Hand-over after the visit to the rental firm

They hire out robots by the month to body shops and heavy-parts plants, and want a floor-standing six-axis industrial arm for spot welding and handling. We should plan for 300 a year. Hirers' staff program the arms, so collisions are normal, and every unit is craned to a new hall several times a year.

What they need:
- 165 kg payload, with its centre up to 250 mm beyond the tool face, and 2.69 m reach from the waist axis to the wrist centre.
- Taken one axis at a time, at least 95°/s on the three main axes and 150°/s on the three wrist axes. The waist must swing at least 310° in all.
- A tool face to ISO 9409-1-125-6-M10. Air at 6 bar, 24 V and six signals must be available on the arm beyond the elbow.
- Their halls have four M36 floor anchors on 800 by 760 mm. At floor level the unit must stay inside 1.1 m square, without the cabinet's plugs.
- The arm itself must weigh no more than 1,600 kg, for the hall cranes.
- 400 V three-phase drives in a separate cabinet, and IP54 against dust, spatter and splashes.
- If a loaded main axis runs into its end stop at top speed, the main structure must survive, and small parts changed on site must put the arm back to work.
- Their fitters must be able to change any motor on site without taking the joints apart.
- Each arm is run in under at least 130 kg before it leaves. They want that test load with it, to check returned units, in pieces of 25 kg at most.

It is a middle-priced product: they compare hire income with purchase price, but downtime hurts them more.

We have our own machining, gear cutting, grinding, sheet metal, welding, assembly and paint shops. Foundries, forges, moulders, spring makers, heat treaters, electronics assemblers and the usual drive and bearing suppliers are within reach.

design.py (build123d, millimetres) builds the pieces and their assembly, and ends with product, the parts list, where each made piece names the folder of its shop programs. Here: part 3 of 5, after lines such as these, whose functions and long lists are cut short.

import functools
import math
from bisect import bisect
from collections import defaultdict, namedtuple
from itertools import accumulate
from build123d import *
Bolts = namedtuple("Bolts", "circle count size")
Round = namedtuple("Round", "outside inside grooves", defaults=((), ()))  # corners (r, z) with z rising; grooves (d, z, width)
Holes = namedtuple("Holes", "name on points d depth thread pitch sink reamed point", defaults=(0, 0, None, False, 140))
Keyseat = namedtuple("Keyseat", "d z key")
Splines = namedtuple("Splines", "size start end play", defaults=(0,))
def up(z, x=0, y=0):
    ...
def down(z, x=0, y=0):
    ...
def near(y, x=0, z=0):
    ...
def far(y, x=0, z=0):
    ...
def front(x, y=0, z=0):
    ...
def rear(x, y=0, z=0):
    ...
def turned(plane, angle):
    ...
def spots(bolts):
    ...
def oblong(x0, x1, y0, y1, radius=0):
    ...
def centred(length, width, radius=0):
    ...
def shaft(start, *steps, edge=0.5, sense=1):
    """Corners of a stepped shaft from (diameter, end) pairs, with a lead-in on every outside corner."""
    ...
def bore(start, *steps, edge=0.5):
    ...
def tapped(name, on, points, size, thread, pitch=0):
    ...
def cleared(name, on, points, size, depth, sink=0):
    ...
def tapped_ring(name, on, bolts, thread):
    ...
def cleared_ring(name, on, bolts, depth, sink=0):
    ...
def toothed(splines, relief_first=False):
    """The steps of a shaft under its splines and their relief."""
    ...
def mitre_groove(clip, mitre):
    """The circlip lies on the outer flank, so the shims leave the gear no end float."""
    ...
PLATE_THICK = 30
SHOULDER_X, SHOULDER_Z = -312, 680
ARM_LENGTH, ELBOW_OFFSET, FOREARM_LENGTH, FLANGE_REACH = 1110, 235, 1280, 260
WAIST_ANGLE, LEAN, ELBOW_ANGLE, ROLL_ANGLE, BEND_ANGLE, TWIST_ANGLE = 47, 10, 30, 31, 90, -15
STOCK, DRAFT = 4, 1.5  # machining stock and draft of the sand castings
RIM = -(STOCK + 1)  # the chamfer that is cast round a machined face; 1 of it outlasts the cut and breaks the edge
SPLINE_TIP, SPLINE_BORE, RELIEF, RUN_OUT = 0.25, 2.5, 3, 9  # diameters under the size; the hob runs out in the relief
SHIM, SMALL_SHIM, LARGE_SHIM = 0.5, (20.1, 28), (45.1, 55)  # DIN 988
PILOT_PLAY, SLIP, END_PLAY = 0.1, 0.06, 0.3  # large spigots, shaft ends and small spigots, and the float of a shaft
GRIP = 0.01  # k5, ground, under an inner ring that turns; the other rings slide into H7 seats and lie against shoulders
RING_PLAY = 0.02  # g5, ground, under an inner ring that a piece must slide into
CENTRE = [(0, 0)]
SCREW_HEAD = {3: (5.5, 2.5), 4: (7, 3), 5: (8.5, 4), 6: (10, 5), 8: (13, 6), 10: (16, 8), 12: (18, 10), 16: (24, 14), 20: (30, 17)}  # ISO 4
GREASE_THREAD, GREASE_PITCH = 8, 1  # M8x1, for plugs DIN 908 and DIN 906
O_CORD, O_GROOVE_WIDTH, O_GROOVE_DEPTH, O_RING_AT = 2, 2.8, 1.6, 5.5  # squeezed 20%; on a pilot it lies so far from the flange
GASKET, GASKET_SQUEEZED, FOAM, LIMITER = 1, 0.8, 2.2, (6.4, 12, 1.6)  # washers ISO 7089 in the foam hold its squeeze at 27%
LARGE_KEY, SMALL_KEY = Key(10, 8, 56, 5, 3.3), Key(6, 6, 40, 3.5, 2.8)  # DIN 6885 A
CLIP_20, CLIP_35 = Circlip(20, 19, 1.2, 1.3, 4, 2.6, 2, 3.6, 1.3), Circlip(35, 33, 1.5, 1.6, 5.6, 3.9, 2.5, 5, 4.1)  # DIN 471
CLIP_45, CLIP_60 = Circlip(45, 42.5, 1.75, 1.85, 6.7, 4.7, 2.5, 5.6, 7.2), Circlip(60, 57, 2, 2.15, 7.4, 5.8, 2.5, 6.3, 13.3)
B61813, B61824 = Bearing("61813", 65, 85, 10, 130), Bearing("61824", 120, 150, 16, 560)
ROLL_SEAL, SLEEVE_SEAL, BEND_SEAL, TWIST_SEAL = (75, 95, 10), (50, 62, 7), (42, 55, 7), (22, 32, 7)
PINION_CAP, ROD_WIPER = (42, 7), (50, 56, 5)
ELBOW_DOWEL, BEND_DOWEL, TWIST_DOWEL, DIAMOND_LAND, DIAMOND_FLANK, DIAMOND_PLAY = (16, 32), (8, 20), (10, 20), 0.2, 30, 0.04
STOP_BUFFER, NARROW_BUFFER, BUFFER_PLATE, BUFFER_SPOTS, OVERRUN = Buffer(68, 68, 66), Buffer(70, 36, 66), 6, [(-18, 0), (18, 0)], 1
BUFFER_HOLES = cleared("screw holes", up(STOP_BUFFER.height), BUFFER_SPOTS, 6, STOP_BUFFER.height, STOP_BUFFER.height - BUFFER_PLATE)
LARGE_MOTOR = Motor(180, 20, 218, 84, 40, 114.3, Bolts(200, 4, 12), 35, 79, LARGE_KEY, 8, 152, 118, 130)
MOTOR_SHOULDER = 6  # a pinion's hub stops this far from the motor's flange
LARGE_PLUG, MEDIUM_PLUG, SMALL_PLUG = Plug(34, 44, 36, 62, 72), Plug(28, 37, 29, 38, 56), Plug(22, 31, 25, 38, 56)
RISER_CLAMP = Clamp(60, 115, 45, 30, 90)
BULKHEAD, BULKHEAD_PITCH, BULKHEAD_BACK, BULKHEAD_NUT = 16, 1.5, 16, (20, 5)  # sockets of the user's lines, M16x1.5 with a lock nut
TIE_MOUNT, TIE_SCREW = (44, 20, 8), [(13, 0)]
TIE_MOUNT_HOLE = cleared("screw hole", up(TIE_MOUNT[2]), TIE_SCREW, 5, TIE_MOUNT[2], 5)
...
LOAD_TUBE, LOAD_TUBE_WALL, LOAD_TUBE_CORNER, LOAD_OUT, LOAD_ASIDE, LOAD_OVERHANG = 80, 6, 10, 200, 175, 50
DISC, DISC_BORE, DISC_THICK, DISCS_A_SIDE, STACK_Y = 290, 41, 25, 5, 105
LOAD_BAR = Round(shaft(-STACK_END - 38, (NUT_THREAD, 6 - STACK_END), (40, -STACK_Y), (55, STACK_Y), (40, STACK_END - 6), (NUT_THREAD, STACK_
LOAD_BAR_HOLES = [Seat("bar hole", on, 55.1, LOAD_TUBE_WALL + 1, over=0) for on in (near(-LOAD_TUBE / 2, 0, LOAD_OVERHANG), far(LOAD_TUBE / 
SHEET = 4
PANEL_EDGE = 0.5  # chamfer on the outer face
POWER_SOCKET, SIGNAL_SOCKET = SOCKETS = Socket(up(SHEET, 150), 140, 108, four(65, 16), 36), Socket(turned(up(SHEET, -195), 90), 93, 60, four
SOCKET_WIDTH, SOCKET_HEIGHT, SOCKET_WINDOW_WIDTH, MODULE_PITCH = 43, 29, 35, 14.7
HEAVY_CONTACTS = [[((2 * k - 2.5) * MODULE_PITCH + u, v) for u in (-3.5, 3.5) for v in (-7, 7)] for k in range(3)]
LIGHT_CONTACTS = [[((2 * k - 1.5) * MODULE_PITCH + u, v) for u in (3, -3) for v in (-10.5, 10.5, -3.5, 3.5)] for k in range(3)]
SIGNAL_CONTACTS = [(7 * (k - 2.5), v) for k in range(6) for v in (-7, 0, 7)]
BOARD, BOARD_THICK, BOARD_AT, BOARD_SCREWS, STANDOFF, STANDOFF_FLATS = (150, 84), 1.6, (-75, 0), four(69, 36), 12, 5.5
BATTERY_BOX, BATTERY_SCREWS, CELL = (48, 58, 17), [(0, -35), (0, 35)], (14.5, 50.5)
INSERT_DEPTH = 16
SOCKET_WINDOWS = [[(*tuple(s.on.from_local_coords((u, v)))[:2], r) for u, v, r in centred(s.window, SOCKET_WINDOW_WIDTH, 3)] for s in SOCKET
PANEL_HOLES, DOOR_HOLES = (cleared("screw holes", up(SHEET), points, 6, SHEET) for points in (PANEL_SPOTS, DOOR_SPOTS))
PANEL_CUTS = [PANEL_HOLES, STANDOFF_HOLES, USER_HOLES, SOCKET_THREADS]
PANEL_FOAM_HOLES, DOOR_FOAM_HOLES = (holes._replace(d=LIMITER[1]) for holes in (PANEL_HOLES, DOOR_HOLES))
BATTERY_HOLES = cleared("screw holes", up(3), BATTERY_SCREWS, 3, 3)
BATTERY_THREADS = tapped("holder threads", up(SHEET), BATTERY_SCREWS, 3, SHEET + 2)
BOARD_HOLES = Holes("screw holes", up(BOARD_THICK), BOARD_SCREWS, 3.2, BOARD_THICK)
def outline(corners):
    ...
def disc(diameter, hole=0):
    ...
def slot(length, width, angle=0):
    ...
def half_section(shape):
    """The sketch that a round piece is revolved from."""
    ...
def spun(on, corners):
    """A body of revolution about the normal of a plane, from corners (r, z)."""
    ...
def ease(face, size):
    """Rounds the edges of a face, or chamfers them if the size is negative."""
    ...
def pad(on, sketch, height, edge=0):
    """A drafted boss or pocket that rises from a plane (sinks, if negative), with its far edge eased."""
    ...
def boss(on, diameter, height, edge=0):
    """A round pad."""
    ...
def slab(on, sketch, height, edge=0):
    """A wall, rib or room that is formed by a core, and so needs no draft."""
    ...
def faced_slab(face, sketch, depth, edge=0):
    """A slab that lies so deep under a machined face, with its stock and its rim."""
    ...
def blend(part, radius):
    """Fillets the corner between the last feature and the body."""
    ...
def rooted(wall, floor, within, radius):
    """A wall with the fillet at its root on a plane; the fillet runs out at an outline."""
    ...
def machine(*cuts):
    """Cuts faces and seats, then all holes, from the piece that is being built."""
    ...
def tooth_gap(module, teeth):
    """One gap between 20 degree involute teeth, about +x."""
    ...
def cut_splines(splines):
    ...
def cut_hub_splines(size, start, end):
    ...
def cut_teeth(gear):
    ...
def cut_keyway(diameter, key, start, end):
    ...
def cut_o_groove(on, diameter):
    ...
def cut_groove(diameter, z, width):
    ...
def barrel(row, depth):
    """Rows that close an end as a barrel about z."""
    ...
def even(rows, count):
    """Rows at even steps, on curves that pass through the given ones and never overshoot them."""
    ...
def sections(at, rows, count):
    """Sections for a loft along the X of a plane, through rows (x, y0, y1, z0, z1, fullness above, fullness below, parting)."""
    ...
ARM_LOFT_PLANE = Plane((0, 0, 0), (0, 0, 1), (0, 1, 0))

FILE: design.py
@functools.cache
def lower_arm_skin():
    rows = [(*row, *ARM_FULLNESS, ARM_PARTING) for row in ARM_ROWS]
    rows = barrel(rows[0], rows[0][2]) + rows[1:-1] + barrel(rows[-1], -rows[-1][2])[::-1]
    hubs = ((SHOULDER_REDUCER, SHOULDER_Y, LOWER_HUB, LOWER_HUB_Y, LOWER_POCKET_Y, 0), (ELBOW_REDUCER, ELBOW_Y, UPPER_HUB, UPPER_HUB_Y, UPPER_POCKET_Y, ARM_LENGTH))
    with BuildPart() as skin:
        add(Solid.make_loft(sections(ARM_LOFT_PLANE, rows, 45)))
        bosses = [boss(near(ARM_PARTING - 4, 0, z), hub + 5, ARM_PARTING - 4 - hub_y + STOCK) for _, _, hub, hub_y, _, z in hubs]
        bosses += [pad(near(180), outline(lug), 180 - ARM_LUG_Y, 4) for lug in ARM_LUGS]
        bosses += [pad(near(ARM_PARTING - 6, 0, ARM_LENGTH), outline(UPPER_LUG), ARM_PARTING - 6 - UPPER_LUG_Y, 2)]
        bosses += [slab(near(BALANCER_Y + FORK_HALF), outline(FORK), 2 * FORK_HALF, 5), boss(near(PIN_BOSS_Y + 25, *CRANK_PIN), 64, 25, 6)]
        bosses += [pad(on.offset(-33), outline(centred(96, 40, 8)), 33 + STOCK, RIM) for on in ARM_CLAMP_PLANES]
        add([*bosses, boss(CORE_PLUG_PLANE.offset(-14), 44, 15, 3)])
        for reducer, carrier_y, _, hub_y, pocket_y, z in hubs:
            mouth, seat = hub_y - STOCK - 1, carrier_y + reducer.flange_end - STOCK
            add([boss(far(mouth, 0, z), reducer.flange - 4, seat - mouth), boss(far(seat - 1, 0, z), reducer.body - 8, pocket_y - seat + 1, 14)], mode=Mode.SUBTRACT)
    return skin.part


def lower_arm_rooms():
    rows = [(x, y0 + ARM_WALL + 2, y1 - ARM_WALL - 2, z0 + ARM_WALL, z1 - ARM_WALL, ARM_FULLNESS[0], 6, ARM_PARTING + 10) for x, y0, y1, z0, z1 in ARM_ROOM]
    with BuildPart() as rooms:
        add(Solid.make_loft(sections(ARM_LOFT_PLANE, rows, 12)))
        for reducer, carrier_y, hub, z in ((SHOULDER_REDUCER, SHOULDER_Y, LOWER_HUB, 0), (ELBOW_REDUCER, ELBOW_Y, UPPER_HUB, ARM_LENGTH)):
            wide, narrow, step = hub / 2 + 4, reducer.body / 2 + ARM_WALL, carrier_y + reducer.flange_end + 34
            add(spun(far(0, 0, z), [(0, 0), (wide, 0), (wide, step), (narrow, step + 16), (narrow, 400), (0, 400)]), mode=Mode.SUBTRACT)
        for (x, z), length, angle, floor in ARM_WINDOWS:
            add(pad(near(360, x, z), slot(length, ARM_WINDOW_WIDTH, angle), 360 - floor, 14))
        add(slab(near(BALANCER_Y + FORK_GAP / 2), outline(oblong(FORK_ROOT, 330, -160, 130, 10)), FORK_GAP))
        add(slab(near(BALANCER_Y + 36), outline(COLLAR_RELIEF), 72))
        add(slab(near(BALANCER_Y - BALL_WIDTH / 2 + 3, *CRANK_PIN), disc(BALL_COLLAR + 4), 10), mode=Mode.SUBTRACT)  # the ball's seat
    return rooms.part


def make_lower_arm():
    with BuildPart() as arm:
        add(lower_arm_skin())
        add(lower_arm_rooms(), mode=Mode.SUBTRACT)
        machine(*ARM_CUTS)
    return arm.part


@functools.cache
def balancer_cylinder_skin():
    nose = CYLINDER_NOSE - 4 - STOCK
    with BuildPart() as skin:
        add(spun(Plane.XY, [(0, nose), (GUIDE_BOSS / 2 + 4, nose), (GUIDE_BOSS / 2 + 8, CYLINDER_NOSE), (CYLINDER / 2, CYLINDER_NOSE, 24), (CYLINDER / 2, CYLINDER_END + STOCK, RIM), (0, CYLINDER_END + STOCK)]))
        add(slab(near(BOSS_FACE + STOCK), disc(TRUNNION_BOSS), 2 * (BOSS_FACE + STOCK)))
        blend(skin, 6)
    return skin.part


def balancer_cylinder_rooms():
    r, core = CYLINDER_BORE / 2, GUIDE_BORE / 2 - STOCK
    steps = [(SPRINGS[name].outside / 2 + 2, SPRING_FLOORS[name] + rise) for name in ("Inner spring", "Middle spring") for rise in (0, SPRING_STEP)]
    return spun(Plane.XY, [(0, CYLINDER_NOSE - 15), (core, CYLINDER_NOSE - 15), (core, GUIDE_END), (GUIDE_BOSS / 2 - 2, GUIDE_END, 4), (GUIDE_BOSS / 2, CYLINDER_FLOOR, 2), *steps,
                           (r, SPRING_FLOORS["Outer spring"], 4), (r, CYLINDER_END - 30), (r - 7, CYLINDER_END - 20), (r - 7, CYLINDER_END + 10), (0, CYLINDER_END + 10)])


def make_balancer_cylinder():
    with BuildPart() as cylinder:
        add(balancer_cylinder_skin())
        add(balancer_cylinder_rooms(), mode=Mode.SUBTRACT)
        machine(*CYLINDER_CUTS)
    return cylinder.part


@functools.cache
def elbow_housing_skin():
    parting = near(GEARBOX_HALF)
    with BuildPart() as skin:
        add(rooted(pad(parting, outline(GEARBOX), 2 * GEARBOX_HALF, 6), parting, GEARBOX_ROOT, GEARBOX_BLEND))
        add(pad(parting, outline(GEARBOX), -5, 4))
        add(rooted(pad(parting, outline(ELBOW_MOTOR_PAD), GEARBOX_HALF - ELBOW_MOTOR_Y + STOCK, RIM), parting, ELBOW_DISC, PAD_BLEND))
        add(pad(parting, outline(ELBOW_DISC), GEARBOX_HALF - ELBOW_DISC_FAR, 5))
        add(slab(up(-116), outline(ELBOW_GUSSET), 14))
        add(slab(near(UPPER_LUG_Y + NARROW_BUFFER.width), outline(ELBOW_LUG), UPPER_LUG_Y + NARROW_BUFFER.width - GEARBOX_HALF))
        add(slab(far(ELBOW_DISC_FAR), disc(UPPER_HUB + 14), 10), mode=Mode.SUBTRACT)
        add(faced_slab(ROOT_PLANE, disc(ROOT_FLANGE + 6), 12))
        for corners in GEARBOX_PADS:
            add(pad(near(8 - GEARBOX_HALF), outline(corners), 20, 4))
        add(pad(SADDLE_PLANE.offset(-8), outline(centred(94, 38, 6)), 8 + STOCK, RIM))
        reach = OUTRIGGER_PLANE.origin.Y - GEARBOX_HALF
        add(pad(OUTRIGGER_PLANE.offset(-reach), outline(centred(96, 42, 10)), reach + STOCK, RIM))
        blend(skin, 5)
        add(pad(parting, outline(DOWN_ABUTMENT), GEARBOX_HALF - DOWN_STOP_Y - STOP_BUFFER.width / 2 - 2, 2))
    return skin.part


def elbow_housing_rooms():
    with BuildPart() as rooms:
        add(slab(rear(GEARBOX_ROOM_X[0]), outline(GEARBOX_ROOM), GEARBOX_ROOM_X[1] - GEARBOX_ROOM_X[0], 5))
        add(slab(ROOT_PLANE.offset(10), disc(ROOT_PILOT - 2 * STOCK), -50))
        for y, z in WRIST_MOTOR_SPOTS:
            add(slab(rear(GEARBOX_REAR + 14, y, z), disc(92), -45))
        add(slab(rear(GEARBOX_ROOM_X[0] - 5), outline(GEARBOX_POCKET), 125, 5))
        add(slab(near(ELBOW_DISC_FAR + 5), disc(INPUT_CORE), 72))
    return rooms.part


def make_elbow_housing():
    with BuildPart() as housing:
        add(elbow_housing_skin())
        add(elbow_housing_rooms(), mode=Mode.SUBTRACT)
        machine(*ELBOW_CUTS)
    return housing.part


@functools.cache
def forearm_skin():
    flange = ROOT_Z - ROOT_FLANGE_THICK - STOCK
    with BuildPart() as skin:
        add(Solid.make_loft([up(z, x) * Wire.make_circle(d / 2) for z, d, x in even(BELL_ROWS, 24)]))
        extrude(skin.faces().sort_by(Axis.Z)[0], BELL_ROWS[0][0] - BELL_Z + STOCK, dir=(0, 0, -1))
        ease(skin.faces().sort_by(Axis.Z)[0], RIM)
        add(spun(Plane.XY, [(0, BELL_ROWS[-1][0]), (TUBE / 2, BELL_ROWS[-1][0]), (TUBE / 2, 880, 400), (ROOT_NECK / 2, flange, 6), (ROOT_FLANGE / 2, flange, RIM), (ROOT_FLANGE / 2, ROOT_Z + STOCK),
                            (ROOT_PILOT / 2 + STOCK, ROOT_Z + STOCK), (ROOT_PILOT / 2 + STOCK, ROOT_Z + 8 + STOCK), (0, ROOT_Z + 8 + STOCK)]))
        add([boss(rear(TUBE / 2 - 8, 0, z), 26, FOREARM_BOSS_TOP - TUBE / 2 + 8, 4) for z in FOREARM_BOSSES])
        blend(skin, 5)
    return skin.part


def forearm_rooms():
    return spun(Plane.XY, [(0, BELL_Z - 10), (75, BELL_Z - 10), (75, ROLL_WALL_Z[0], 3), *((ROLL_WALL_BORE / 2, z) for z in ROLL_WALL_Z), (80, ROLL_WALL_Z[1], 6),
                           (TUBE_BORE / 2, 445, 60), (TUBE_BORE / 2, 880), (68, ROOT_Z - 30, 10), (38, ROOT_Z - 22), (38, ROOT_Z + 20), (0, ROOT_Z + 20)])


def make_forearm():
    with BuildPart() as forearm:
        add(forearm_skin())
        add(forearm_rooms(), mode=Mode.SUBTRACT)
        machine(*FOREARM_CUTS)
        cut_groove(*o_groove(ROOT_PILOT, ROOT_O_RING_Z))
    return forearm.part


@functools.cache
def wrist_housing_skin():
    start, end = NECK_FLANGE_X[0] - STOCK, NECK_FLANGE_X[1] + STOCK
    with BuildPart() as skin:
        add(slab(turned(far(DRUM_NEAR - STOCK), 180), disc(WRIST_DRUM), DRUM_FAR - DRUM_NEAR + 2 * STOCK))
        add(spun(rear(0), [(0, 0), (NECK / 2, 0), (NECK / 2, start, 6), (NECK_FLANGE / 2, start, RIM), (NECK_FLANGE / 2, end), (0, end)]))
        blend(skin, 6)
    return skin.part


def wrist_housing_rooms():
    with BuildPart() as rooms:
        add(spun(turned(far(0), 180), [(0, DRUM_NEAR - 10), (49, DRUM_NEAR - 10), (49, -42), (63, -18, 30), (63, 22, 30), (50, 50, 6), (38, 50), (38, DRUM_FAR + 10), (0, DRUM_FAR + 10)]))
        add(slab(rear(0), disc(62), NECK_FLANGE_X[1] + 10))
    return rooms.part


def make_wrist_housing():
    with BuildPart() as housing:
        add(wrist_housing_skin())
        add(wrist_housing_rooms(), mode=Mode.SUBTRACT)
        machine(*WRIST_CUTS)
    return housing.part

def cheek_corners(inset=0):
    """The shield shape round the two gears in the far cheek."""
    large, small = (r - inset for r in CHEEK_RADII)
    lean = math.degrees(math.asin((large - small) / -CROSS_X))
    wide, narrow = (r * math.tan(math.radians(45 + side * lean / 2)) for r, side in ((large, 1), (small, -1)))
    return [(large, -wide, large), (large, wide, large), (CROSS_X - small, narrow, small), (CROSS_X - small, -narrow, small)]


@functools.cache
def swing_body_skin():
    outer, inner = SWING_RING_Y
    rows, nose = [(x, -w, w, -h, h, n, n, 0) for x, w, h, n in NOSE_ROWS], NOSE_ROWS[-1][1]
    with BuildPart() as skin:
        add(Solid.make_loft(sections(Plane((0, 0, 0), (-1, 0, 0), (0, 0, 1)), rows, 12)))
        add(spun(front(NOSE_X), [(nose + RIM - 1, STOCK + 1), (nose + 1, STOCK + RIM - 1), (nose + 1, STOCK + 1)]), mode=Mode.SUBTRACT)
        add(slab(near(inner), disc(SWING_RING), inner - outer + STOCK, 3))
        add([slab(near(outer + 26, *p), disc(COVER_LUG), 26 + STOCK, 3) for p in spots(COVER_BOLTS)])
        add(slab(near(inner - 1), outline(SIDE_PLATE), inner - 1 - SIDE_PLATE_Y, 6))
        add(pad(near(SIDE_PLATE_Y + 2), outline(SIDE_RIB), SIDE_RIB_HEIGHT + 2, 3))
        add(faced_slab(far(CHEEK_TOP), outline(cheek_corners()), CHEEK_TOP - CHEEK_NEAR, 3))
    return skin.part


def swing_body_rooms():
    outer, inner = SWING_RING_Y
    with BuildPart() as rooms:
        add(spun(near(inner), [(0, -0.5), (81, -0.5), (81, 38), (98, 38), (98, inner - outer + 10), (0, inner - outer + 10)]))
        add(slab(far(CHEEK_FLOOR + 3), outline(cheek_corners(CHEEK_WALL)), 55, 4))
        add(slab(far(CHEEK_NEAR - 5), disc(58), 30))
        add(slab(far(10, CROSS_X), disc(58), 90))
        add(spun(front(CROSS_X), [(0, -10), (35, -10, 12), (35, 50), (66, 50), (66, 80), (0, 80)]))
    return rooms.part


def make_swing_body():
    with BuildPart() as swing:
        add(swing_body_skin())
        add(swing_body_rooms(), mode=Mode.SUBTRACT)
        machine(*SWING_CUTS)
    return swing.part


# ================================================================ turned pieces and gears
def round_piece(shape, *cuts):
    with BuildPart() as piece:
        revolve(half_section(shape))
        for sizes in shape.grooves:
            cut_groove(*sizes)
        machine(*cuts)
    return piece.part


def splined_shaft(shape, *ends):
    with BuildPart() as piece:
        add(round_piece(shape))
        for splines in ends:
            cut_splines(splines)
    return piece.part


def hub_splines(shape):
    """They run through the last step of the bore."""
    (r, start, _), (_, end, _) = shape.inside[-2:]
    return Splines(2 * r + SPLINE_BORE, start, end)


def splined_gear(shape, teeth):
    with BuildPart() as gear:
        revolve(half_section(shape))
        cut_teeth(teeth)
        cut_hub_splines(*hub_splines(shape)[:3])
    return gear.part


def spur_gear(shape, teeth, key):
    with BuildPart() as gear:
        add(round_piece(shape))
        cut_teeth(teeth)
        cut_keyway(2 * shape.inside[0][0], key, shape.inside[0][1], shape.inside[1][1])
    return gear.part


def make_cable_tube():
    return round_piece(CABLE_TUBE)


def make_centre_gear():
    with BuildPart() as gear:
        revolve(half_section(CENTRE_GEAR))
        cut_teeth(CENTRE_GEAR_TEETH)
        machine(CENTRE_GEAR_HOLES)
    return gear.part


def make_waist_pinion():
    return spur_gear(WAIST_PINION, WAIST_PINION_TEETH, LARGE_KEY)


def make_roll_pinion():
    return spur_gear(ROLL_PINION, ROLL_PINION_TEETH, SMALL_KEY)


def make_bend_pinion():
    return spur_gear(BEND_PINION, BEND_PINION_TEETH, SMALL_KEY)


def make_twist_pinion():
    return spur_gear(TWIST_PINION, TWIST_PINION_TEETH, SMALL_KEY)


def make_roll_wheel():
    return splined_gear(ROLL_WHEEL, ROLL_WHEEL_TEETH)


def make_bend_wheel():
    return splined_gear(BEND_WHEEL, BEND_WHEEL_TEETH)


def make_twist_wheel():
    return splined_gear(TWIST_WHEEL, TWIST_WHEEL_TEETH)


def make_cheek_wheel():
    return splined_gear(CHEEK_WHEEL, CHEEK_WHEEL_TEETH)


def make_cheek_pinion():
    return splined_gear(CHEEK_PINION, CHEEK_PINION_TEETH)


def make_small_end_washer():
    return round_piece(SMALL_WASHER)


def make_roll_shaft():
    diameter, z, width = SNAP_GROOVE
    with BuildPart() as tube:
        add(splined_shaft(ROLL_SHAFT, *ROLL_SHAFT_SPLINES))
        extrude(up(z) * disc(diameter), width, mode=Mode.SUBTRACT)
    return tube.part


def make_bend_shaft():
    return splined_shaft(BEND_SHAFT, *BEND_SHAFT_SPLINES)


def make_twist_shaft():
    return splined_shaft(TWIST_SHAFT, *TWIST_SHAFT_SPLINES)


def make_bend_spindle():
    diameter, z, width = BEND_SOCKET_RELIEF
    with BuildPart() as spindle:
        add(splined_shaft(BEND_SPINDLE, LARGE_MITRE_SPLINES))
        extrude(up(z) * disc(diameter), width, mode=Mode.SUBTRACT)
        cut_hub_splines(*BEND_SOCKET[:3])
    return spindle.part


def make_twist_spindle():
    return splined_shaft(TWIST_SPINDLE, *TWIST_SPINDLE_SPLINES)


def make_cross_spindle():
    return splined_shaft(CROSS_SPINDLE, *CROSS_SPINDLE_SPLINES)


def make_coupling_sleeve():
    with BuildPart() as sleeve:
        revolve(half_section(COUPLING))
        cut_hub_splines(*hub_splines(COUPLING)[:3])
    return sleeve.part


def make_distance_sleeve():
    return round_piece(DISTANCE_SLEEVE)


def make_bearing_cartridge():
    return round_piece(CARTRIDGE, CARTRIDGE_HOLES)


def make_bend_cover():
    return round_piece(BEND_COVER, BEND_COVER_HOLES, BEND_COVER_PORT)


def make_nose_ring():
    return round_piece(NOSE_RING, NOSE_RING_HOLES, NOSE_MARK)


def make_tool_flange():
    return round_piece(TOOL_FLANGE, *FLANGE_CUTS, FLANGE_MARK)


def make_stop_bar():
    return round_piece(STOP_BAR)


def make_stop_washer():
    return round_piece(STOP_WASHER)


def make_balancer_lid():
    return round_piece(LID, LID_HOLES)


def make_balancer_rod():
    return round_piece(BALANCER_ROD)


def make_rod_collar():
    return round_piece(ROD_COLLAR)


def make_spring_seat():
    return round_piece(SPRING_SEAT)


def make_guide_bush():
    diameter, z, width = GUIDE_GROOVE
    with BuildPart() as bush:
        add(round_piece(GUIDE_BUSH, GUIDE_PORT))
        extrude(up(z) * disc(diameter), width, mode=Mode.SUBTRACT)
    return bush.part


def make_trunnion_bush():
    return round_piece(TRUNNION_BUSH)


def make_trunnion_pin():
    return round_piece(TRUNNION_JOURNAL, TRUNNION_HOLES, TRUNNION_PORT)


def make_crank_pin():
    return round_piece(CRANK_JOURNAL, CRANK_HOLE, PULLER_THREADS)


def make_load_bar():
    return round_piece(LOAD_BAR)


def plain_ring(hole, outside, height):
    with BuildPart() as ring:
        extrude(disc(outside, hole), height)
    return ring.part


def coil_spring(spring):
    return plain_ring(spring.outside - 2 * spring.wire, spring.outside, SPRING_FITTED)


def make_outer_spring():
    return coil_spring(SPRINGS["Outer spring"])


def make_middle_spring():
    return coil_spring(SPRINGS["Middle spring"])


def make_inner_spring():
    return coil_spring(SPRINGS["Inner spring"])


# ================================================================ plates, blocks and tubes
def plate(corners, thick, *cuts, windows=()):
    with BuildPart() as piece:
        extrude(outline(corners), thick, dir=(0, 0, 1))
        for window in windows:
            extrude(outline(window), thick, dir=(0, 0, 1), mode=Mode.SUBTRACT)
        machine(*cuts)
    return piece.part


def make_floor_plate():
    with BuildPart() as floor:
        add(plate(PLATE_OUTLINE, PLATE_THICK, ANCHOR_HOLES))
        chamfer(floor.faces().sort_by(Axis.Z)[-1].edges(), PLATE_EDGE)
        machine(PLATE_THREADS, PLATE_TOOLING)
    return floor.part


def make_stop_block():
    return plate(centred(*STOP_BLOCK[:2]), STOP_BLOCK[2], *STOP_BLOCK_CUTS)


def make_stop_slide():
    return plate(centred(*SLIDE[:2]), SLIDE[2], *SLIDE_CUTS)


def make_crush_tube():
    return plain_ring(*CRUSH_TUBE, CRUSH_LENGTH)


def make_waist_dog():
    return plate(centred(DOG[0], DOG_FOOT[0]), DOG[2], *DOG_CUTS)


def make_cheek_cover():
    with BuildPart() as cover:
        extrude(outline(cheek_corners(CHEEK_COVER_INSET)), CHEEK_COVER_THICK, dir=(0, 0, 1))
        machine(CHEEK_COVER_HOLES)
    return cover.part


def make_cheek_gasket():
    return plate(cheek_corners(CHEEK_COVER_INSET), GASKET, CHEEK_COVER_HOLES, windows=[cheek_corners(CHEEK_WALL)])


def make_bend_gasket():
    with BuildPart() as gasket:
        extrude(disc(*BEND_GASKET), GASKET)
        machine(BEND_GASKET_HOLES)
    return gasket.part


def make_bearing_retainer():
    with BuildPart() as retainer:
        add(plain_ring(*RETAINER))
        machine(RETAINER_HOLES)
    return retainer.part


def tray_flange(start):
    """The upright leg with its two ears, as corners (height, y)."""
    half = [(start, TRAY_HALF), (TRAY_EAR[1], TRAY_HALF), (TRAY_EAR[1], TRAY_EAR[0], 4), (TRAY_HEIGHT, TRAY_EAR[0], 4)]
    return [(z, -y, *r) for z, y, *r in half] + half[::-1]


def make_trunk_tray():
    with BuildPart() as tray:
        extrude(outline(TRAY_TONGUE), TRAY_THICK, dir=(0, 0, 1))
        revolve(rear(-TRAY_THICK) * outline(oblong(-TRAY_HALF, TRAY_HALF, 0, TRAY_THICK)), Axis((-TRAY_THICK, 0, 2 * TRAY_THICK), (0, -1, 0)), 90)
        extrude(turned(rear(0), 90) * outline(tray_flange(2 * TRAY_THICK)), TRAY_THICK, dir=(1, 0, 0))
        machine(TRAY_HOLES, TRAY_CLAMP_HOLES)
    return tray.part


def make_sleeve_bar():
    return plate(SLEEVE_BAR, SLEEVE_BAR_THICK, SLEEVE_BAR_HOLES)


def make_conduit_saddle():
    return plate(SADDLE, SADDLE_THICK, SADDLE_HOLES)


def make_riser_cover():
    return plate(RISER_COVER, SADDLE_THICK, RISER_COVER_HOLES)


def make_user_plate():
    return plate(USER_PLATE, SADDLE_THICK, SADDLE_HOLES, USER_PLATE_HOLES)


def make_connector_panel():
    with BuildPart() as panel:
        add(plate(centred(*PANEL, 8), SHEET, *PANEL_CUTS, windows=SOCKET_WINDOWS))
        chamfer(panel.faces().sort_by(Axis.Z)[-1].outer_wire().edges(), PANEL_EDGE)
    return panel.part


def make_panel_gasket():
    return plate(centred(*PANEL, 8), FOAM, PANEL_FOAM_HOLES, windows=[centred(*PANEL_WINDOW, 10)])


def make_battery_door():
    return plate(centred(*DOOR, 8), SHEET, DOOR_HOLES, BATTERY_THREADS)


def make_door_gasket():
    return plate(centred(*DOOR, 8), FOAM, DOOR_FOAM_HOLES, windows=[centred(*DOOR_WINDOW, 10)])


def make_encoder_board():
    return plate(centred(*BOARD), BOARD_THICK, BOARD_HOLES)


def make_load_foot():
    with BuildPart() as foot:
        extrude(disc(LOAD_FOOT, LOAD_FOOT_VENT), LOAD_FOOT_THICK)
        machine(*LOAD_FOOT_CUTS)
    return foot.part


def mitred_tube(length):
    """Square tube along z, cut at 45 degrees through (0, 0, length) with its long side toward -x."""
    inner = LOAD_TUBE - 2 * LOAD_TUBE_WALL
    with BuildPart() as tube:
        with BuildSketch():
            RectangleRounded(LOAD_TUBE, LOAD_TUBE, LOAD_TUBE_CORNER)
            RectangleRounded(inner, inner, LOAD_TUBE_CORNER - LOAD_TUBE_WALL, mode=Mode.SUBTRACT)
        extrude(amount=length + LOAD_TUBE)
        split(bisect_by=Plane((0, 0, length), z_dir=(1, 0, 1)), keep=Keep.BOTTOM)
    return tube.part


def make_load_post():
    return mitred_tube(LOAD_OUT - LOAD_FOOT_THICK)


def make_load_beam():
    with BuildPart() as beam:
        add(mitred_tube(LOAD_ASIDE + LOAD_OVERHANG))
        machine(*LOAD_BAR_HOLES)
    return beam.part


def make_load_disc():
    return plain_ring(DISC_BORE, DISC, DISC_THICK)


# ================================================================ bought parts
@functools.cache
def make_screw(size, length):
    head, socket = SCREW_HEAD[size]
    with BuildPart() as screw:
        revolve(half_section(Round([(size / 2, -length, -0.5), (size / 2, 0), (head / 2, 0), (head / 2, size, -size / 10)])))
        with BuildSketch(up(size)):
            RegularPolygon(socket / 2, 6, major_radius=False)
        extrude(amount=-0.55 * size, mode=Mode.SUBTRACT)
    return screw.part


def hexagon(flats, hole, height):
    with BuildPart() as piece:
        with BuildSketch():
            RegularPolygon(flats / 2, 6, major_radius=False)
            Circle(hole / 2, mode=Mode.SUBTRACT)
        extrude(amount=height)
    return piece.part


def make_grease_plug():
    with BuildPart() as plug:
        revolve(half_section(Round(shaft(-8, (GREASE_THREAD, 0), (14, 3)))))
        with BuildSketch(up(-1)):
            RegularPolygon(2, 6, major_radius=False)
        extrude(amount=4, mode=Mode.SUBTRACT)
    return plug.part


def make_taper_plug(thread=GREASE_THREAD, length=8):
    with BuildPart() as plug:
        revolve(half_section(Round(shaft(-length, (thread, 0)))))
        with BuildSketch():
            RegularPolygon(thread / 4, 6, major_radius=False)
        extrude(amount=-length / 2, mode=Mode.SUBTRACT)
    return plug.part


def make_grease_nipple():
    with BuildPart() as nipple:
        add(hexagon(9, 4, 3))
        revolve(half_section(Round([(GREASE_THREAD / 2, -5.5, -0.5), (GREASE_THREAD / 2, 3), (2.4, 5.5), (3.25, 7.5, 1.5), (2, 9.5)])))
    return nipple.part


def make_earth_stud():
    with BuildPart() as stud:
        add(hexagon(10, 6, 5))
        revolve(half_section(Round(shaft(-8, (6, 19)))))
    return stud.part


def make_lock_nut():
    with BuildPart() as nut:
        add(hexagon(13, 8, 6.8))
        revolve(half_section(Round([(6.5, 0), (7.6, 0.8), (7.6, 6), (6.5, 6.8)])), mode=Mode.INTERSECT)
        revolve(half_section(Round([(6.1, 6.8), (5.2, 9.2)], [(4, 6.8), (4, 9.2)])))
    return nut.part


def make_key(key):
    with BuildPart() as piece:
        extrude(rear(0) * slot(key.length, key.width, 90), key.height)
    return piece.part


def make_circlip(clip):
    inner, across = clip.groove / 2, clip.gap / 2 + clip.hole
    with BuildPart() as ring:
        with BuildSketch() as flat:
            with Locations((0, 0.2 * clip.back)):
                Circle(inner + 0.8 * clip.back)  # off centre: the ring thins towards its lugs
            with Locations((-across, -0.6 * inner), (across, -0.6 * inner)):
                Rectangle(2 * clip.hole, inner + clip.lug, align=(Align.CENTER, Align.MAX))
            Circle(inner + clip.lug, mode=Mode.INTERSECT)
            Circle(inner, mode=Mode.SUBTRACT)
            Rectangle(clip.gap, inner + 2 * clip.lug, align=(Align.CENTER, Align.MAX), mode=Mode.SUBTRACT)
            fillet(flat.vertices(), 0.15 * clip.back)
            below = math.sqrt((inner + clip.lug - clip.hole) ** 2 - across**2)
            with Locations((-across, -below), (across, -below)):
                Circle(clip.hole / 2, mode=Mode.SUBTRACT)  # for the pliers
        extrude(amount=clip.thick)
    return ring.part


def make_snap_ring(ring):
    with BuildPart() as piece:
        with BuildSketch():
            add(disc(ring.groove, ring.groove - 2 * ring.back))
            Rectangle(ring.gap, ring.groove, align=(Align.CENTER, Align.MAX), mode=Mode.SUBTRACT)
        extrude(amount=ring.thick)
    return piece.part


def make_standoff():
    with BuildPart() as standoff:
        extrude(disc(1.18 * STANDOFF_FLATS, 3), STANDOFF)
        chamfer(standoff.edges().filter_by(GeomType.CIRCLE).group_by(SortBy.RADIUS)[-1], 0.08 * STANDOFF_FLATS)
        with BuildSketch():
            RegularPolygon(STANDOFF_FLATS / 2, 6, major_radius=False, rotation=30)
        extrude(amount=STANDOFF, mode=Mode.INTERSECT)
    return standoff.part


def raceway(bearing, gap=0, level=0.3):
    """Shoulder, groove and shoulder of the inner ring, as (diameter, end)."""
    return [(bearing.bore + share * (bearing.outside - bearing.bore) + gap, end) for share, end in ((level, 2 + gap / 2), (level - 0.1, bearing.width - 2 - gap / 2), (level, bearing.width - 5 * gap))]


def make_inner_ring(bearing):
    return round_piece(Round(shaft(0, *raceway(bearing), edge=0), bore(0, (bearing.bore, bearing.width))))


def make_outer_ring(bearing):
    """With the balls and both seals."""
    race = bearing.bore + 0.72 * (bearing.outside - bearing.bore)
    return round_piece(Round(shaft(0, (bearing.outside, bearing.width)), bore(0, (race, 0.5), *raceway(bearing, 0.1), (race, bearing.width), edge=0)))


def make_open_inner_ring(bearing):
    gaps = Holes("gaps", up(bearing.width), spots(Bolts(0.6 * bearing.bore + 0.4 * bearing.outside, 18, 0)), 4, bearing.width)
    return round_piece(Round(shaft(0, *raceway(bearing, level=0.8), edge=0), bore(0, (bearing.bore, bearing.width))), gaps)


def make_open_outer_ring(bearing):
    *race, (shoulder, _) = raceway(bearing, 0.1, 0.8)
    return round_piece(Round(shaft(0, (bearing.outside, bearing.width)), bore(0, *race, (shoulder, bearing.width), edge=0)))


def make_needle_bearing(bearing):
    lips = bearing.bore + 0.6
    return round_piece(Round(shaft(0, (bearing.outside, bearing.width)), bore(0, (lips, 3), (bearing.bore + 2 * RING_PLAY, bearing.width - 3), (lips, bearing.width), edge=0.2)))


def make_pinion_cap():
    """Its rubber rim is 0.3 larger than its bore."""
    diameter, height = PINION_CAP
    return round_piece(Round(shaft(0, (diameter + 0.3, height)), [(0, 2), (diameter / 2 - 2, 2), (diameter / 2 - 2, height)]))


def make_lip_seal(hole, outside, width):
    r, R = hole / 2 - 0.25, outside / 2  # the lip presses on its shaft
    rim, lip = min(2, (R - r) / 4), min(3.5, (R - r) / 2)
    return spun(Plane.XY, [(r + 1, 0), (R, 0, -0.5), (R, width, -0.5), (R - rim, width), (R - rim, 2), (r + lip, 2), (r + lip, width - 1), (r + 1, width - 1), (r, width - 2), (r, width - 3)])


def make_wiper(hole, outside, width):
    r, R = hole / 2 - 0.3, outside / 2  # the lip points outward, and presses on the rod
    return spun(Plane.XY, [(r + 1, 0), (R, 0, -0.3), (R, width), (R - 1, width), (R - 1, 2.5), (r + 0.8, width), (r, width)])


def make_o_ring(diameter):
    with BuildPart() as ring:
        Torus(diameter / 2, O_CORD / 2)
    return ring.part


def motor_inside(motor):
    """Bore of the case, ends of the stator, and front of the brake."""
    return motor.square - 24, -motor.flange - 6, -0.68 * motor.length, -0.72 * motor.length


def motor_holes(motor):
    return cleared_ring("flange holes", down(-motor.flange), motor.bolts, motor.flange + 1)


def motor_end_thread(motor):
    return tapped("end thread", up(motor.shaft_length), CENTRE, motor.end_screw, 22)


def motor_sockets(motor):
    """The mouths of the power and the encoder socket."""
    return rear(motor.power_socket, 0, -motor.power_at), rear(motor.square / 2 + 4, 0, -motor.length - motor.cap_length / 2)

def make_motor_case(motor, power):
    """The flange's face lies on z = 0, the shaft points to +z and the sockets to +x."""
    room, body = motor_inside(motor)[0], motor.square - 4
    with BuildPart() as case:
        extrude(down(0) * outline(centred(motor.square, motor.square, -0.1 * motor.square)), motor.flange, dir=(0, 0, -1))
        extrude(disc(motor.pilot - SLIP), 4)
        add(slab(down(motor.flange * -1), outline(centred(body - 4, body - 4, -0.29 * body)), motor.length - motor.flange - 2))
        add(slab(down(-0.7 * motor.length), outline(centred(body, body, -0.3 * body)), 0.3 * motor.length))
        with BuildSketch(down(-motor.flange - 8)), PolarLocations(body / 2, 3, 90, 270), GridLocations(1, 0.3 * body, 1, 2):
            Circle(0.025 * body)  # flutes along three sides
        extrude(amount=motor.length, mode=Mode.SUBTRACT)
        add(slab(rear(body / 2 - 6, 0, -motor.power_at), outline(centred(power.nut + 6, power.nut + 6, 4)), motor.power_socket - body / 2 + 5))
        extrude(motor_sockets(motor)[0].offset(-2) * disc(power.socket), 14)
        extrude(down(-motor.flange - 2) * disc(room), motor.length - motor.flange - 12, mode=Mode.SUBTRACT)
        extrude(down(5) * disc(motor.shaft + 10.1), motor.length + 6, mode=Mode.SUBTRACT)
        cut_o_groove(up(0), motor.o_ring)
        machine(motor_holes(motor))
    return case.part


def make_motor_stator(motor):
    room, start, end, _ = motor_inside(motor)
    return round_piece(Round(shaft(end, (room - 12, end + 16), (room, start - 16), (room - 12, start), edge=2), bore(end, (0.58 * room + 1, start))))


def make_motor_brake(motor):
    room, _, _, start = motor_inside(motor)
    return round_piece(Round(shaft(10 - motor.length, (room - 16, start - 12), (room - 40, start - 6), (room - 16, start)), bore(10 - motor.length, (motor.shaft + 11, start))))


def make_motor_encoder(motor):
    mouth = motor_sockets(motor)[1]
    with BuildPart() as encoder:
        add(boss(down(-motor.length), motor.cap, motor.cap_length, 5))
        add(pad(down(-motor.length), outline(oblong(0, mouth.origin.X - 1, -21, 21, 4)), motor.cap_length - 2, 2))
        extrude(mouth.offset(-4) * disc(SMALL_PLUG.socket), 16)
    return encoder.part


def motor_keyseat(motor):
    return Keyseat(motor.shaft, (motor.shaft_length + MOTOR_SHOULDER) / 2, motor.key)


def make_motor_rotor(motor):
    (room, start, end, brake), journal = motor_inside(motor), motor.shaft + 10
    steps = shaft(1 - motor.length, (journal, brake + END_PLAY), (journal + 8, end + 16), (0.58 * room, start - 16), (journal + 8, -motor.flange - 2 - END_PLAY),
                  (journal, MOTOR_SHOULDER), (motor.shaft, motor.shaft_length))
    return round_piece(Round(steps), motor_keyseat(motor), motor_end_thread(motor))


def make_elbow_plug(plug):
    """It goes onto its socket along -z, and the cable leaves toward +x."""
    bend = plug.barrel / 2 + 2
    with BuildPart() as body:
        revolve(half_section(Round(shaft(0, (plug.nut, 0.35 * plug.height), (plug.barrel, plug.height - bend), edge=0))))
        revolve(up(plug.height - bend) * disc(plug.barrel), Axis((bend, 0, plug.height - bend), (0, 1, 0)), 90)
        add(rear(0, 0, plug.height) * round_piece(Round(shaft(bend, (plug.barrel, plug.reach - 26), (plug.barrel + 3, plug.reach - 12), (plug.barrel - 7, plug.reach), edge=0))))
        extrude(disc(plug.socket), 13, mode=Mode.SUBTRACT)
    return body.part


def case_holes(reducer):
    """The screws' heads lie toward the carrier's face, except on axis 5."""
    on = up(reducer.flange_end) if reducer is BEND_REDUCER else down(reducer.flange_start)
    sink = 13 if reducer is WAIST_REDUCER else 18 if reducer is ROLL_REDUCER else 0
    return cleared_ring("case holes", on, reducer.case_bolts, reducer.flange_end - reducer.flange_start, sink)


def carrier_holes(reducer):
    if reducer is BEND_REDUCER:
        return cleared("carrier holes", up(reducer.length), BEND_SCREW_SPOTS, reducer.carrier_bolts.size, reducer.length)._replace(sink=(13.4, 20))
    return tapped_ring("carrier threads", down(0), reducer.carrier_bolts, 2 * reducer.carrier_bolts.size)


def carrier_dowel_hole(dowel, x, y):
    return dowel_holes(down(0, x, y), dowel)


def case_o_rings(reducer):
    """The diameter and the place of each pilot's O-ring."""
    ahead, behind = (reducer.front, reducer.flange_start - O_RING_AT), (reducer.body, reducer.flange_end + O_RING_AT)
    return [ahead] if reducer is BEND_REDUCER else [ahead, behind] if reducer is TWIST_REDUCER else [behind]


def make_reducer_case(reducer):
    steps = [(reducer.front - PILOT_PLAY, reducer.flange_start), (reducer.flange, reducer.flange_end), (reducer.body - PILOT_PLAY, reducer.end)]
    if reducer in (SHOULDER_REDUCER, ELBOW_REDUCER):
        steps[2:] = (reducer.body - PILOT_PLAY, reducer.flange_end + CASE_PILOT), (reducer.body - 16, reducer.end)
    outside = shaft(reducer.start, *[step for step in steps if step[1] > reducer.start])
    inside = bore(reducer.start, (reducer.carrier + 0.1, reducer.start + 8), (reducer.carrier + 6.1, reducer.end - 10), (reducer.carrier + 0.1, reducer.end), edge=0)
    rim_holes = [Holes("rim hole", Plane(Rot(0, 0, 22.5 * k) * rear(reducer.flange / 2, 0, 34).location), CENTRE, 5, 3) for k in range(16)]
    marks = [zero_mark(down(reducer.flange_start, NECK_FLANGE / 2 + 4)), *rim_holes] if reducer is ROLL_REDUCER else []
    return round_piece(Round(outside, inside, [o_groove(*ring) for ring in case_o_rings(reducer)]), case_holes(reducer), *marks)


def make_reducer_carrier(reducer):
    """With the cranks, the cycloid discs and the pair of main bearings."""
    d = reducer.carrier - PILOT_PLAY
    with BuildPart() as carrier:
        revolve(half_section(Round(shaft(0, (d, reducer.start + 8.05), (d + 6, reducer.end - 10.05), (d, reducer.length)), bore(0, *reducer.bore))))
        cut_o_groove(down(0), reducer.o_ring)
        machine(carrier_holes(reducer))
        if reducer is TWIST_REDUCER:
            machine(carrier_dowel_hole(TWIST_DOWEL, *TWIST_DOWEL_SPOT), Holes("grease way", up(reducer.length, 17), CENTRE, 10, reducer.length - 7))
        if reducer is BEND_REDUCER:
            machine(carrier_dowel_hole(BEND_DOWEL, *BEND_DOWEL_SPOT), Holes("grease way", up(reducer.length, -41), CENTRE, 8, reducer.length))
        if reducer is ELBOW_REDUCER:
            machine(carrier_dowel_hole(ELBOW_DOWEL, *ELBOW_DOWEL_SPOT))
        if reducer is ROLL_REDUCER:
            cut_o_groove(down(0), ROLL_INNER_O_RING)
            machine(Holes("grease way", down(0, ROLL_OUTLET), CENTRE, 5, reducer.length))
        if reducer is WAIST_REDUCER:
            machine(Holes("grease way", up(reducer.length), [WAIST_OUTLET], 12, reducer.length))
    return carrier.part


def make_sun_gear():
    outside = shaft(-SUN_LENGTH, (SUN, -2 * SUN_SPIGOT), (SUN_COLLAR, -END_PLAY))
    return round_piece(Round(outside, bore(-SUN_LENGTH, (SUN_BORE, -SUN_SPIGOT), (B61824.bore + 2 * GRIP, -END_PLAY))), SUN_THREADS)


def make_input_gear(reducer):
    """Sold with the reducer, and bored for the motor's shaft."""
    grip, end = LARGE_MOTOR.shaft_length + 1, MOTOR_WALL + reducer.length - 6
    with BuildPart() as gear:
        revolve(half_section(Round(shaft(MOTOR_SHOULDER, (INPUT_HUB, grip + 10), (INPUT_NOSE, end)), bore(MOTOR_SHOULDER, (LARGE_MOTOR.shaft, grip), (9, grip + 6), (16, end)))))
        cut_keyway(LARGE_MOTOR.shaft, LARGE_KEY, MOTOR_SHOULDER, grip)
    return gear.part


def make_roll_input():
    """A seal runs on each end of it, so its bore and its splines lie outside the grease room."""
    socket, end = ROLL_SHAFT_SPLINES[0].start - 1, ROLL_SHAFT_SPLINES[0].end + RUN_OUT - 1
    with BuildPart() as sleeve:
        revolve(half_section(Round(shaft(ROLL_Z + 0.5, (SLEEVE_SEAL[0], ROLL_Z + 10.05), (85.9, ROLL_Z + 39.95), (77.9, socket), (ROLL_SEAL[0], end), edge=1),
                                   bore(ROLL_Z + 0.5, (42, socket), (60 - SPLINE_BORE, end), edge=1))))
        cut_hub_splines(60, socket, end)
    return sleeve.part


def make_bend_input():
    steps = shaft(LARGE_MITRE_SPLINES.start, *toothed(LARGE_MITRE_SPLINES), (LARGE_MITRE.bore, LARGE_MITRE.mounting), (53.9, 78.05), (65.9, 113.95), (53.9, 130), edge=0.2)
    return splined_shaft(Round(steps, (), [mitre_groove(CLIP_45, LARGE_MITRE)]), LARGE_MITRE_SPLINES)


def make_twist_input():
    steps = shaft(SMALL_MITRE_SPLINES.start, *toothed(SMALL_MITRE_SPLINES), (SMALL_MITRE.bore, SMALL_MITRE.mounting), (27.9, 62.05), (37.9, 91.95), (27.9, 100), edge=0.2)
    return splined_shaft(Round(steps, (), [mitre_groove(CLIP_20, SMALL_MITRE)]), SMALL_MITRE_SPLINES)


@functools.cache
def make_mitre_gear(mitre):
    """The pitch cone's apex is the origin."""
    cone, m = mitre.module * mitre.teeth / math.sqrt(2), mitre.module
    toe = 1 - mitre.face / cone

    def at(share, height):
        return share * (cone + height) / math.sqrt(2), share * (cone - height) / math.sqrt(2)

    back, face, seat = at(1, -1.6 * m), mitre.front + SHIM, mitre.mounting - SHIM
    hole = (mitre.bore - SPLINE_BORE) / 2
    with BuildPart() as gear:
        revolve(Plane.XZ * outline([(hole, face, -0.3), (sum(at(toe, -1.6 * m)) - mitre.front, face), at(toe, m), at(1, m), back, (mitre.hub / 2, back[1]),
                                    (mitre.hub / 2, seat - 2), (mitre.collar / 2, seat), (hole, seat, -0.5)]))
        heel = Plane((0, 0, cone * math.sqrt(2)), (1, 0, -1), (1, 0, 1)) * tooth_gap(m, mitre.teeth * math.sqrt(2)).wire()
        gap = Solid.make_loft([heel.scale(share, about=(0, 0, 0)) for share in (toe - 0.02, 1.02)], ruled=True)
        add([Rot(0, 0, (k + 0.5) * 360 / mitre.teeth) * gap for k in range(mitre.teeth)], mode=Mode.SUBTRACT)
        cut_hub_splines(mitre.bore, mitre.front - 1, seat)
    return gear.part


def make_rod_end():
    """The eye's axis is y, and the tapped shank points to +z."""
    with BuildPart() as eye:
        add(slab(far(-16), disc(ROD_END_EYE), 32, 2))
        add(spun(Plane.XY, [(0, 30), (15, 30), (22, 48), (22, 62), (24, 68), (24, ROD_END_REACH, -1), (0, ROD_END_REACH)]))
        add(Rot(0, -45, 0) * Pos(0, 0, ROD_END_EYE / 2 - 0.5) * make_grease_nipple())
        Sphere(27.05, mode=Mode.SUBTRACT)
        extrude(far(0) * disc(BALL_COLLAR + 2), BALL_WIDTH / 2, both=True, mode=Mode.SUBTRACT)
        extrude(down(ROD_END_REACH) * disc(ROD_END_THREAD), 46, mode=Mode.SUBTRACT)
    return eye.part


def make_rod_end_ball():
    with BuildPart() as ball:
        Sphere(27)
        extrude(disc(ROD_PIN), 30, both=True, mode=Mode.SUBTRACT)
        extrude(disc(BALL_COLLAR, ROD_PIN), BALL_WIDTH / 2, both=True)
    return ball.part


def clamp_holes(clamp):
    return cleared("screw holes", up(clamp.half), clamp_spots(clamp), 8, clamp.half)


def make_clamp_half(clamp):
    with BuildPart() as half:
        extrude(outline(centred(clamp.width, clamp.length, 5)), clamp.half, dir=(0, 0, 1))
        extrude(far(0) * disc(clamp.bore), clamp.length, both=True, mode=Mode.SUBTRACT)
        machine(clamp_holes(clamp))
    return half.part


def make_tie_mount():
    with BuildPart() as mount:
        extrude(outline(centred(*TIE_MOUNT[:2], 4)), TIE_MOUNT[2], dir=(0, 0, 1))
        extrude(outline(centred(13, TIE_MOUNT[1])), 3, dir=(0, 0, 1), mode=Mode.SUBTRACT)
        machine(TIE_MOUNT_HOLE)
    return mount.part


def socket_holes(socket):
    return cleared("screw holes", up(4), socket.screws, 4, 4)


def insert_outline(socket):
    return outline(centred(socket.window - 2, SOCKET_WINDOW_WIDTH - 2, 3))


def make_socket_housing(socket):
    with BuildPart() as housing:
        extrude(outline(centred(socket.flange, SOCKET_WIDTH, 4)), 4, dir=(0, 0, 1))
        extrude(outline(centred(socket.window + 10, SOCKET_WIDTH - 1, 5)), SOCKET_HEIGHT, dir=(0, 0, 1))
        with Locations((-socket.pegs, 0, 16), (socket.pegs, 0, 16)):
            Cylinder(3, SOCKET_WIDTH + 7, rotation=(90, 0, 0))  # pegs for the hood's levers
        extrude(insert_outline(socket), SOCKET_HEIGHT, dir=(0, 0, 1), mode=Mode.SUBTRACT)
        machine(socket_holes(socket))
    return housing.part


def make_power_insert():
    with BuildPart() as insert:
        extrude(insert_outline(POWER_SOCKET), INSERT_DEPTH, dir=(0, 0, 1), both=True)
        with BuildSketch(up(INSERT_DEPTH)):
            for modules, pin in ((HEAVY_CONTACTS, 4), (LIGHT_CONTACTS, 2.5)):
                with Locations(*(p for module in modules for p in module)):
                    Circle(pin / 2)
        extrude(amount=8)
    return insert.part


def make_signal_insert():
    with BuildPart() as insert:
        extrude(insert_outline(SIGNAL_SOCKET), INSERT_DEPTH, dir=(0, 0, 1), both=True)
        with BuildSketch(up(INSERT_DEPTH)), Locations(*SIGNAL_CONTACTS):
            Circle(1.25)
        extrude(amount=-8, mode=Mode.SUBTRACT)
    return insert.part


def make_bulkhead(nose, mouth, passage=0):
    """It goes through its plate along -z, and seals under its collar."""
    with BuildPart() as body:
        revolve(half_section(Round(shaft(-BULKHEAD_BACK, (BULKHEAD, 4), (nose, 16)))))
        add(hexagon(BULKHEAD_NUT[0], nose, 5))
        extrude(up(6) * disc(mouth), 10, mode=Mode.SUBTRACT)
        if passage:
            extrude(disc(passage), BULKHEAD_BACK, both=True, mode=Mode.SUBTRACT)
    return body.part


def make_battery_holder():
    with BuildPart() as holder:
        extrude(outline(centred(*BATTERY_BOX[:2], 2)), BATTERY_BOX[2], dir=(0, 0, 1))
        extrude(slot(80, 10, 90), 3)
        extrude(up(2) * outline(centred(3 * CELL[0] + 1, CELL[1])), BATTERY_BOX[2], dir=(0, 0, 1), mode=Mode.SUBTRACT)
        with Locations((0, 0, 2 + CELL[0] / 2 - 0.2)), GridLocations(CELL[0] + 0.2, 1, 3, 1):
            Cylinder(CELL[0] / 2, CELL[1], rotation=(90, 0, 0))
        machine(BATTERY_HOLES)
    return holder.part


def make_buffer(buffer):
    with BuildPart() as block:
        extrude(outline(centred(buffer.length, buffer.width, 5)), buffer.height, dir=(0, 0, 1))
        fillet(block.faces().sort_by(Axis.Z)[-1].edges(), 3)
        machine(BUFFER_HOLES)
    return block.part


def make_dowel(dowel):
    return round_piece(Round(shaft(0, dowel, edge=dowel[0] / 10)))


def make_diamond_pin(dowel):
    """The lands of its upper half lie on y."""
    d, length = dowel
    head, land = d - DIAMOND_PLAY, DIAMOND_LAND * d
    slope = math.tan(math.radians(DIAMOND_FLANK))
    waist = (land + slope * math.sqrt(head**2 - land**2)) / 2
    flanks = disc(d + 2) - outline([(waist, 0), (0, waist / slope), (-waist, 0), (0, -waist / slope)])
    with BuildPart() as pin:
        add(spun(Plane.XY, [(0, 0), (d / 2, 0, -d / 10), (d / 2, length / 2), (head / 2, length / 2), (head / 2, length, -d / 10), (0, length)]))
        extrude(up(length / 2) * flanks, length / 2, dir=(0, 0, 1), mode=Mode.SUBTRACT)
    return pin.part


PLATE = Rot(0, 0, WAIST_ANGLE)
TURNTABLE = Pos(0, 0, PLATE_THICK)
BASE = TURNTABLE * PLATE
ARM = TURNTABLE * Pos(SHOULDER_X, 0, SHOULDER_Z) * Rot(0, -LEAN, 0)
ELBOW = ARM * Pos(0, 0, ARM_LENGTH) * Rot(0, ELBOW_ANGLE, 0)
FOREARM = ELBOW * turned(rear(-FOREARM_LENGTH, 0, ELBOW_OFFSET), 90).location
WRIST = ELBOW * Pos(-FOREARM_LENGTH, 0, ELBOW_OFFSET) * Rot(-ROLL_ANGLE, 0, 0)
SWING = WRIST * Rot(0, -BEND_ANGLE, 0)
FLANGE = SWING * turned(front(TWIST_X), 90 + TWIST_ANGLE).location
TOOL = FLANGE * Pos(0, 0, FLANGE_THICK)
BALANCER_TILT = math.degrees(math.asin((PIN_AS_POSED[1] - SHOULDER_Z) / PIN_DISTANCE))
BALANCER = TURNTABLE * Pos(TRUNNION_X, BALANCER_Y, SHOULDER_Z) * Rot(0, 90 + BALANCER_TILT, 0)

places, bodies, joins = defaultdict(list), defaultdict(list, base=[]), []


def on(frame, plane):
    return frame * plane.location


def along(frame, z):
    return frame * Pos(0, 0, z)


def flipped(frame, z=0):
    return on(frame, down(z))


def point(frame, x=0, y=0, z=0):
    return [round(v, 4) for v in (frame * Pos(x, y, z)).position]


def way(frame, x=0, y=0, z=1):
    return [round(v, 8) for v in ((frame * Pos(x, y, z)).position - frame.position).normalized()]


def meshed(frame, teeth, mate, mate_teeth, contact):
    """A gear's frame, turned until one of its gaps faces a tooth of its mate at the point of contact."""
    local = [(f.inverse() * Pos(*contact)).position for f in (frame, mate)]
    angle, mate_angle = (math.degrees(math.atan2(p.Y, p.X)) for p in local)
    sense = math.copysign(1, Vector(way(frame, -local[0].Y, local[0].X, 0)).dot(Vector(way(mate, -local[1].Y, local[1].X, 0))))
    return frame * Rot(0, 0, angle - (sense * mate_angle * mate_teeth + 180) / teeth)


def spur_meshed(frame, gear, mate, mate_gear):
    return meshed(frame, gear.teeth, mate, mate_gear.teeth, (frame.position + mate.position) / 2)


def mitre_meshed(frame, mate, mitre):
    return meshed(frame, mitre.teeth, mate, mitre.teeth, frame.position + Vector(way(frame)) + Vector(way(mate)))


def copy(piece, body, place):
    places[piece].append(place)
    bodies[body].append(f"{piece}-{len(places[piece])}")
    return bodies[body][-1]


def step(names, frame=None, side=1, travel=150):
    """The copies come from that side of the frame, along its z."""
    return {"put": names, **({"from": way(frame, z=side), "travel": travel} if frame else {})}


def put(piece, body, place, side=0, travel=150, **join):
    name = copy(piece, body, place)
    joins.extend([name, other, kind] for kind, other in join.items())
    return step([name], place if side else None, side, travel)


def group(name, steps, frame, side, travel):
    return [{"group": name, "steps": steps}, step([f"@{name}"], frame, side, travel)]


def screws(size, length, body, frame, holes):
    seat = along(on(frame, holes.on), -holes.sink[1] if holes.sink else 0)
    return step([copy(f"Screw M{size}x{length}", body, seat * Pos(*p)) for p in holes.points], seat, 1, length + 15)


def screws_in_turn(*words):
    """One after the other, round a neck."""
    ring = screws(*words)
    return [ring | {"put": [name]} for name in ring["put"]]


def screw(size, length, body, place):
    return put(f"Screw M{size}x{length}", body, place, 1, length + 15)


def bearing(kind, place, side, inner_body, outer_body, travel=150, pressed_on=None, pressed_in=None):
    names = [copy(f"Bearing {kind.number} {ring} ring", body, place) for ring, body in (("inner", inner_body), ("outer", outer_body))]
    joins.extend([name, seat, "press"] for name, seat in zip(names, (pressed_on, pressed_in)) if seat)
    return step(names, place, side, travel)


def moves(frame, *legs):
    """A way out in several straight moves, each given in the frame."""
    return {"path": [[math.hypot(*leg) * v for v in way(frame, *leg)] for leg in legs]}


def key(seat, body, frame):
    name = copy(f"Key {seat.key.width}x{seat.key.length}", body, frame * Pos(seat.d / 2 - seat.key.shaft_depth, 0, seat.z))
    return step([name]) | moves(frame, (10, 0, 0))


def mitre_gear(size, mitre, clip, body, frame, *legs):
    """Shims, gear, shims and circlip; legs are the way out once each is off its shaft."""
    stack = (f"Shim {mitre.bore}", mitre.mounting - SHIM, mitre.mounting), (f"{size} mitre gear", 0, 0.73 * mitre.mounting), (f"Shim {mitre.bore}", mitre.front, mitre.front)
    return [*(put(piece, body, along(frame, z)) | moves(frame, (0, 0, -travel), *legs) for piece, z, travel in stack), circlip(clip, body, frame, mitre.front, -1)]


def circlip(clip, body, frame, face, side):
    return put(f"Circlip {clip.shaft}", body, along(frame, face if side > 0 else face - clip.thick), side, 12)


def o_ring(diameter, body, face):
    """It lies in a groove of the face, whose z points out of the metal."""
    return put(f"O-ring {diameter}", body, along(face, -O_GROOVE_DEPTH / 2), 1, 120)


def pilot_o_ring(diameter, body, frame, z, side):
    """It is rolled into the groove of a pilot from that side."""
    return put(f"O-ring {diameter - O_CORD}", body, along(frame, z), side, 90)


def sealed(kind, body, case):
    return [pilot_o_ring(d, body, case, z, 1 if z > kind.flange_end else -1) for d, z in case_o_rings(kind)]


def taper_plugs(body, frame, ports):
    return [put("Taper plug", body, on(frame, port.on), 1, 20) for port in ports]


def limiters(seat, holes):
    return step([copy("Washer M6", "base", seat * Pos(*p)) for p in holes.points], seat, 1, 20)


def reducer(name, case, case_body, carrier, carrier_body, *more):
    return step([copy(f"{name} reducer case", case_body, case), copy(f"{name} reducer carrier", carrier_body, carrier), *(copy(*part) for part in more)])


def motor(size, kind, frame, body, rotor_frame, rotor_body):
    names = [copy(f"{size} motor {part}", body, frame) for part in ("case", "stator", "brake", "encoder")] + [copy(f"{size} motor rotor", rotor_body, rotor_frame)]
    return [step(names), o_ring(kind.o_ring, body, frame), key(motor_keyseat(kind), rotor_body, rotor_frame)]


def plugs(body, frame, ports):
    seat = on(frame, ports[-1].on)
    return step([copy("Grease plug", body, seat * Pos(*p)) for p in ports[-1].points], seat, 1, 25)


def clamp(piece, kind, body, pad_frame, cover=None, length=75, screw_way=()):
    """It is closed round the laid harness. Behind the stiff riser sleeve, the lower half slides in from above."""
    middle = along(pad_frame, kind.half)
    steps = [put(piece, body, flipped(middle), -1, 40) | ({"from": [0, 0, 1]} if kind is RISER_CLAMP else {}), put(piece, body, middle, 1, 40)]
    if cover:
        return [*steps, put(cover, body, along(middle, kind.half), 1, 40), screws(8, length + SADDLE_THICK, body, along(middle, SADDLE_THICK), clamp_holes(kind))]
    pair = screws(8, length, body, middle, clamp_holes(kind))
    return [*steps, step(pair["put"]) | moves(TURNTABLE, *screw_way) if screw_way else pair]


def user_sockets(signal_piece, body, plate_frame, holes):
    seats = [on(plate_frame, holes.on) * Pos(*p) for p in holes.points]
    return [s for piece, seat in zip(("Air union", signal_piece), seats) for s in (put(piece, body, seat, 1, 30), put("Bulkhead nut", body, flipped(seat, -holes.depth), 1, 20))]


def covered(name, seat, size, length, holes):
    cover = along(seat, GASKET_SQUEEZED)
    return [put(f"{name} gasket", "swing", seat, 1), put(f"{name} cover", "swing", cover, 1), screws(size, length, "swing", cover, holes)]


def stop_buffer(piece, body, seat):
    return [put(piece, body, seat, 1, 20), screws(6, 16, body, seat, BUFFER_HOLES) | {"travel": 80}]


def dowels(piece, dowel, body, seat, points, casting):
    """m6 in H7, with retaining compound."""
    return [put(piece, body, seat * Pos(*p, -dowel[1] / 2), 1, 30, glue=casting) for p in points]


def diamond_pin(piece, dowel, body, seat, spot, holder):
    """It is set with its narrow way toward the pilot's axis."""
    return dowels(piece, dowel, body, seat * Pos(*spot) * Rot(0, 0, math.degrees(math.atan2(spot[1], spot[0]))), CENTRE, holder)[0]


def plug_of(axis, encoder):
    return ("Small elbow plug", SMALL_PLUG) if encoder else ("Large elbow plug", LARGE_PLUG) if axis <= 3 else ("Medium elbow plug", MEDIUM_PLUG)


def main_drive(name, frame, body):
    rotor = f"{name.lower()} rotor"
    steps = [*motor("Large", LARGE_MOTOR, frame, body, frame, rotor), put(f"{name} input gear", rotor, frame, 1), screw(8, 25, rotor, along(frame, LARGE_MOTOR.shaft_length + 7)) | {"travel": 150}]
    return [*group(f"{name.lower()} motor", steps, frame, -1, 260), screws(12, 40, body, frame, motor_holes(LARGE_MOTOR))]
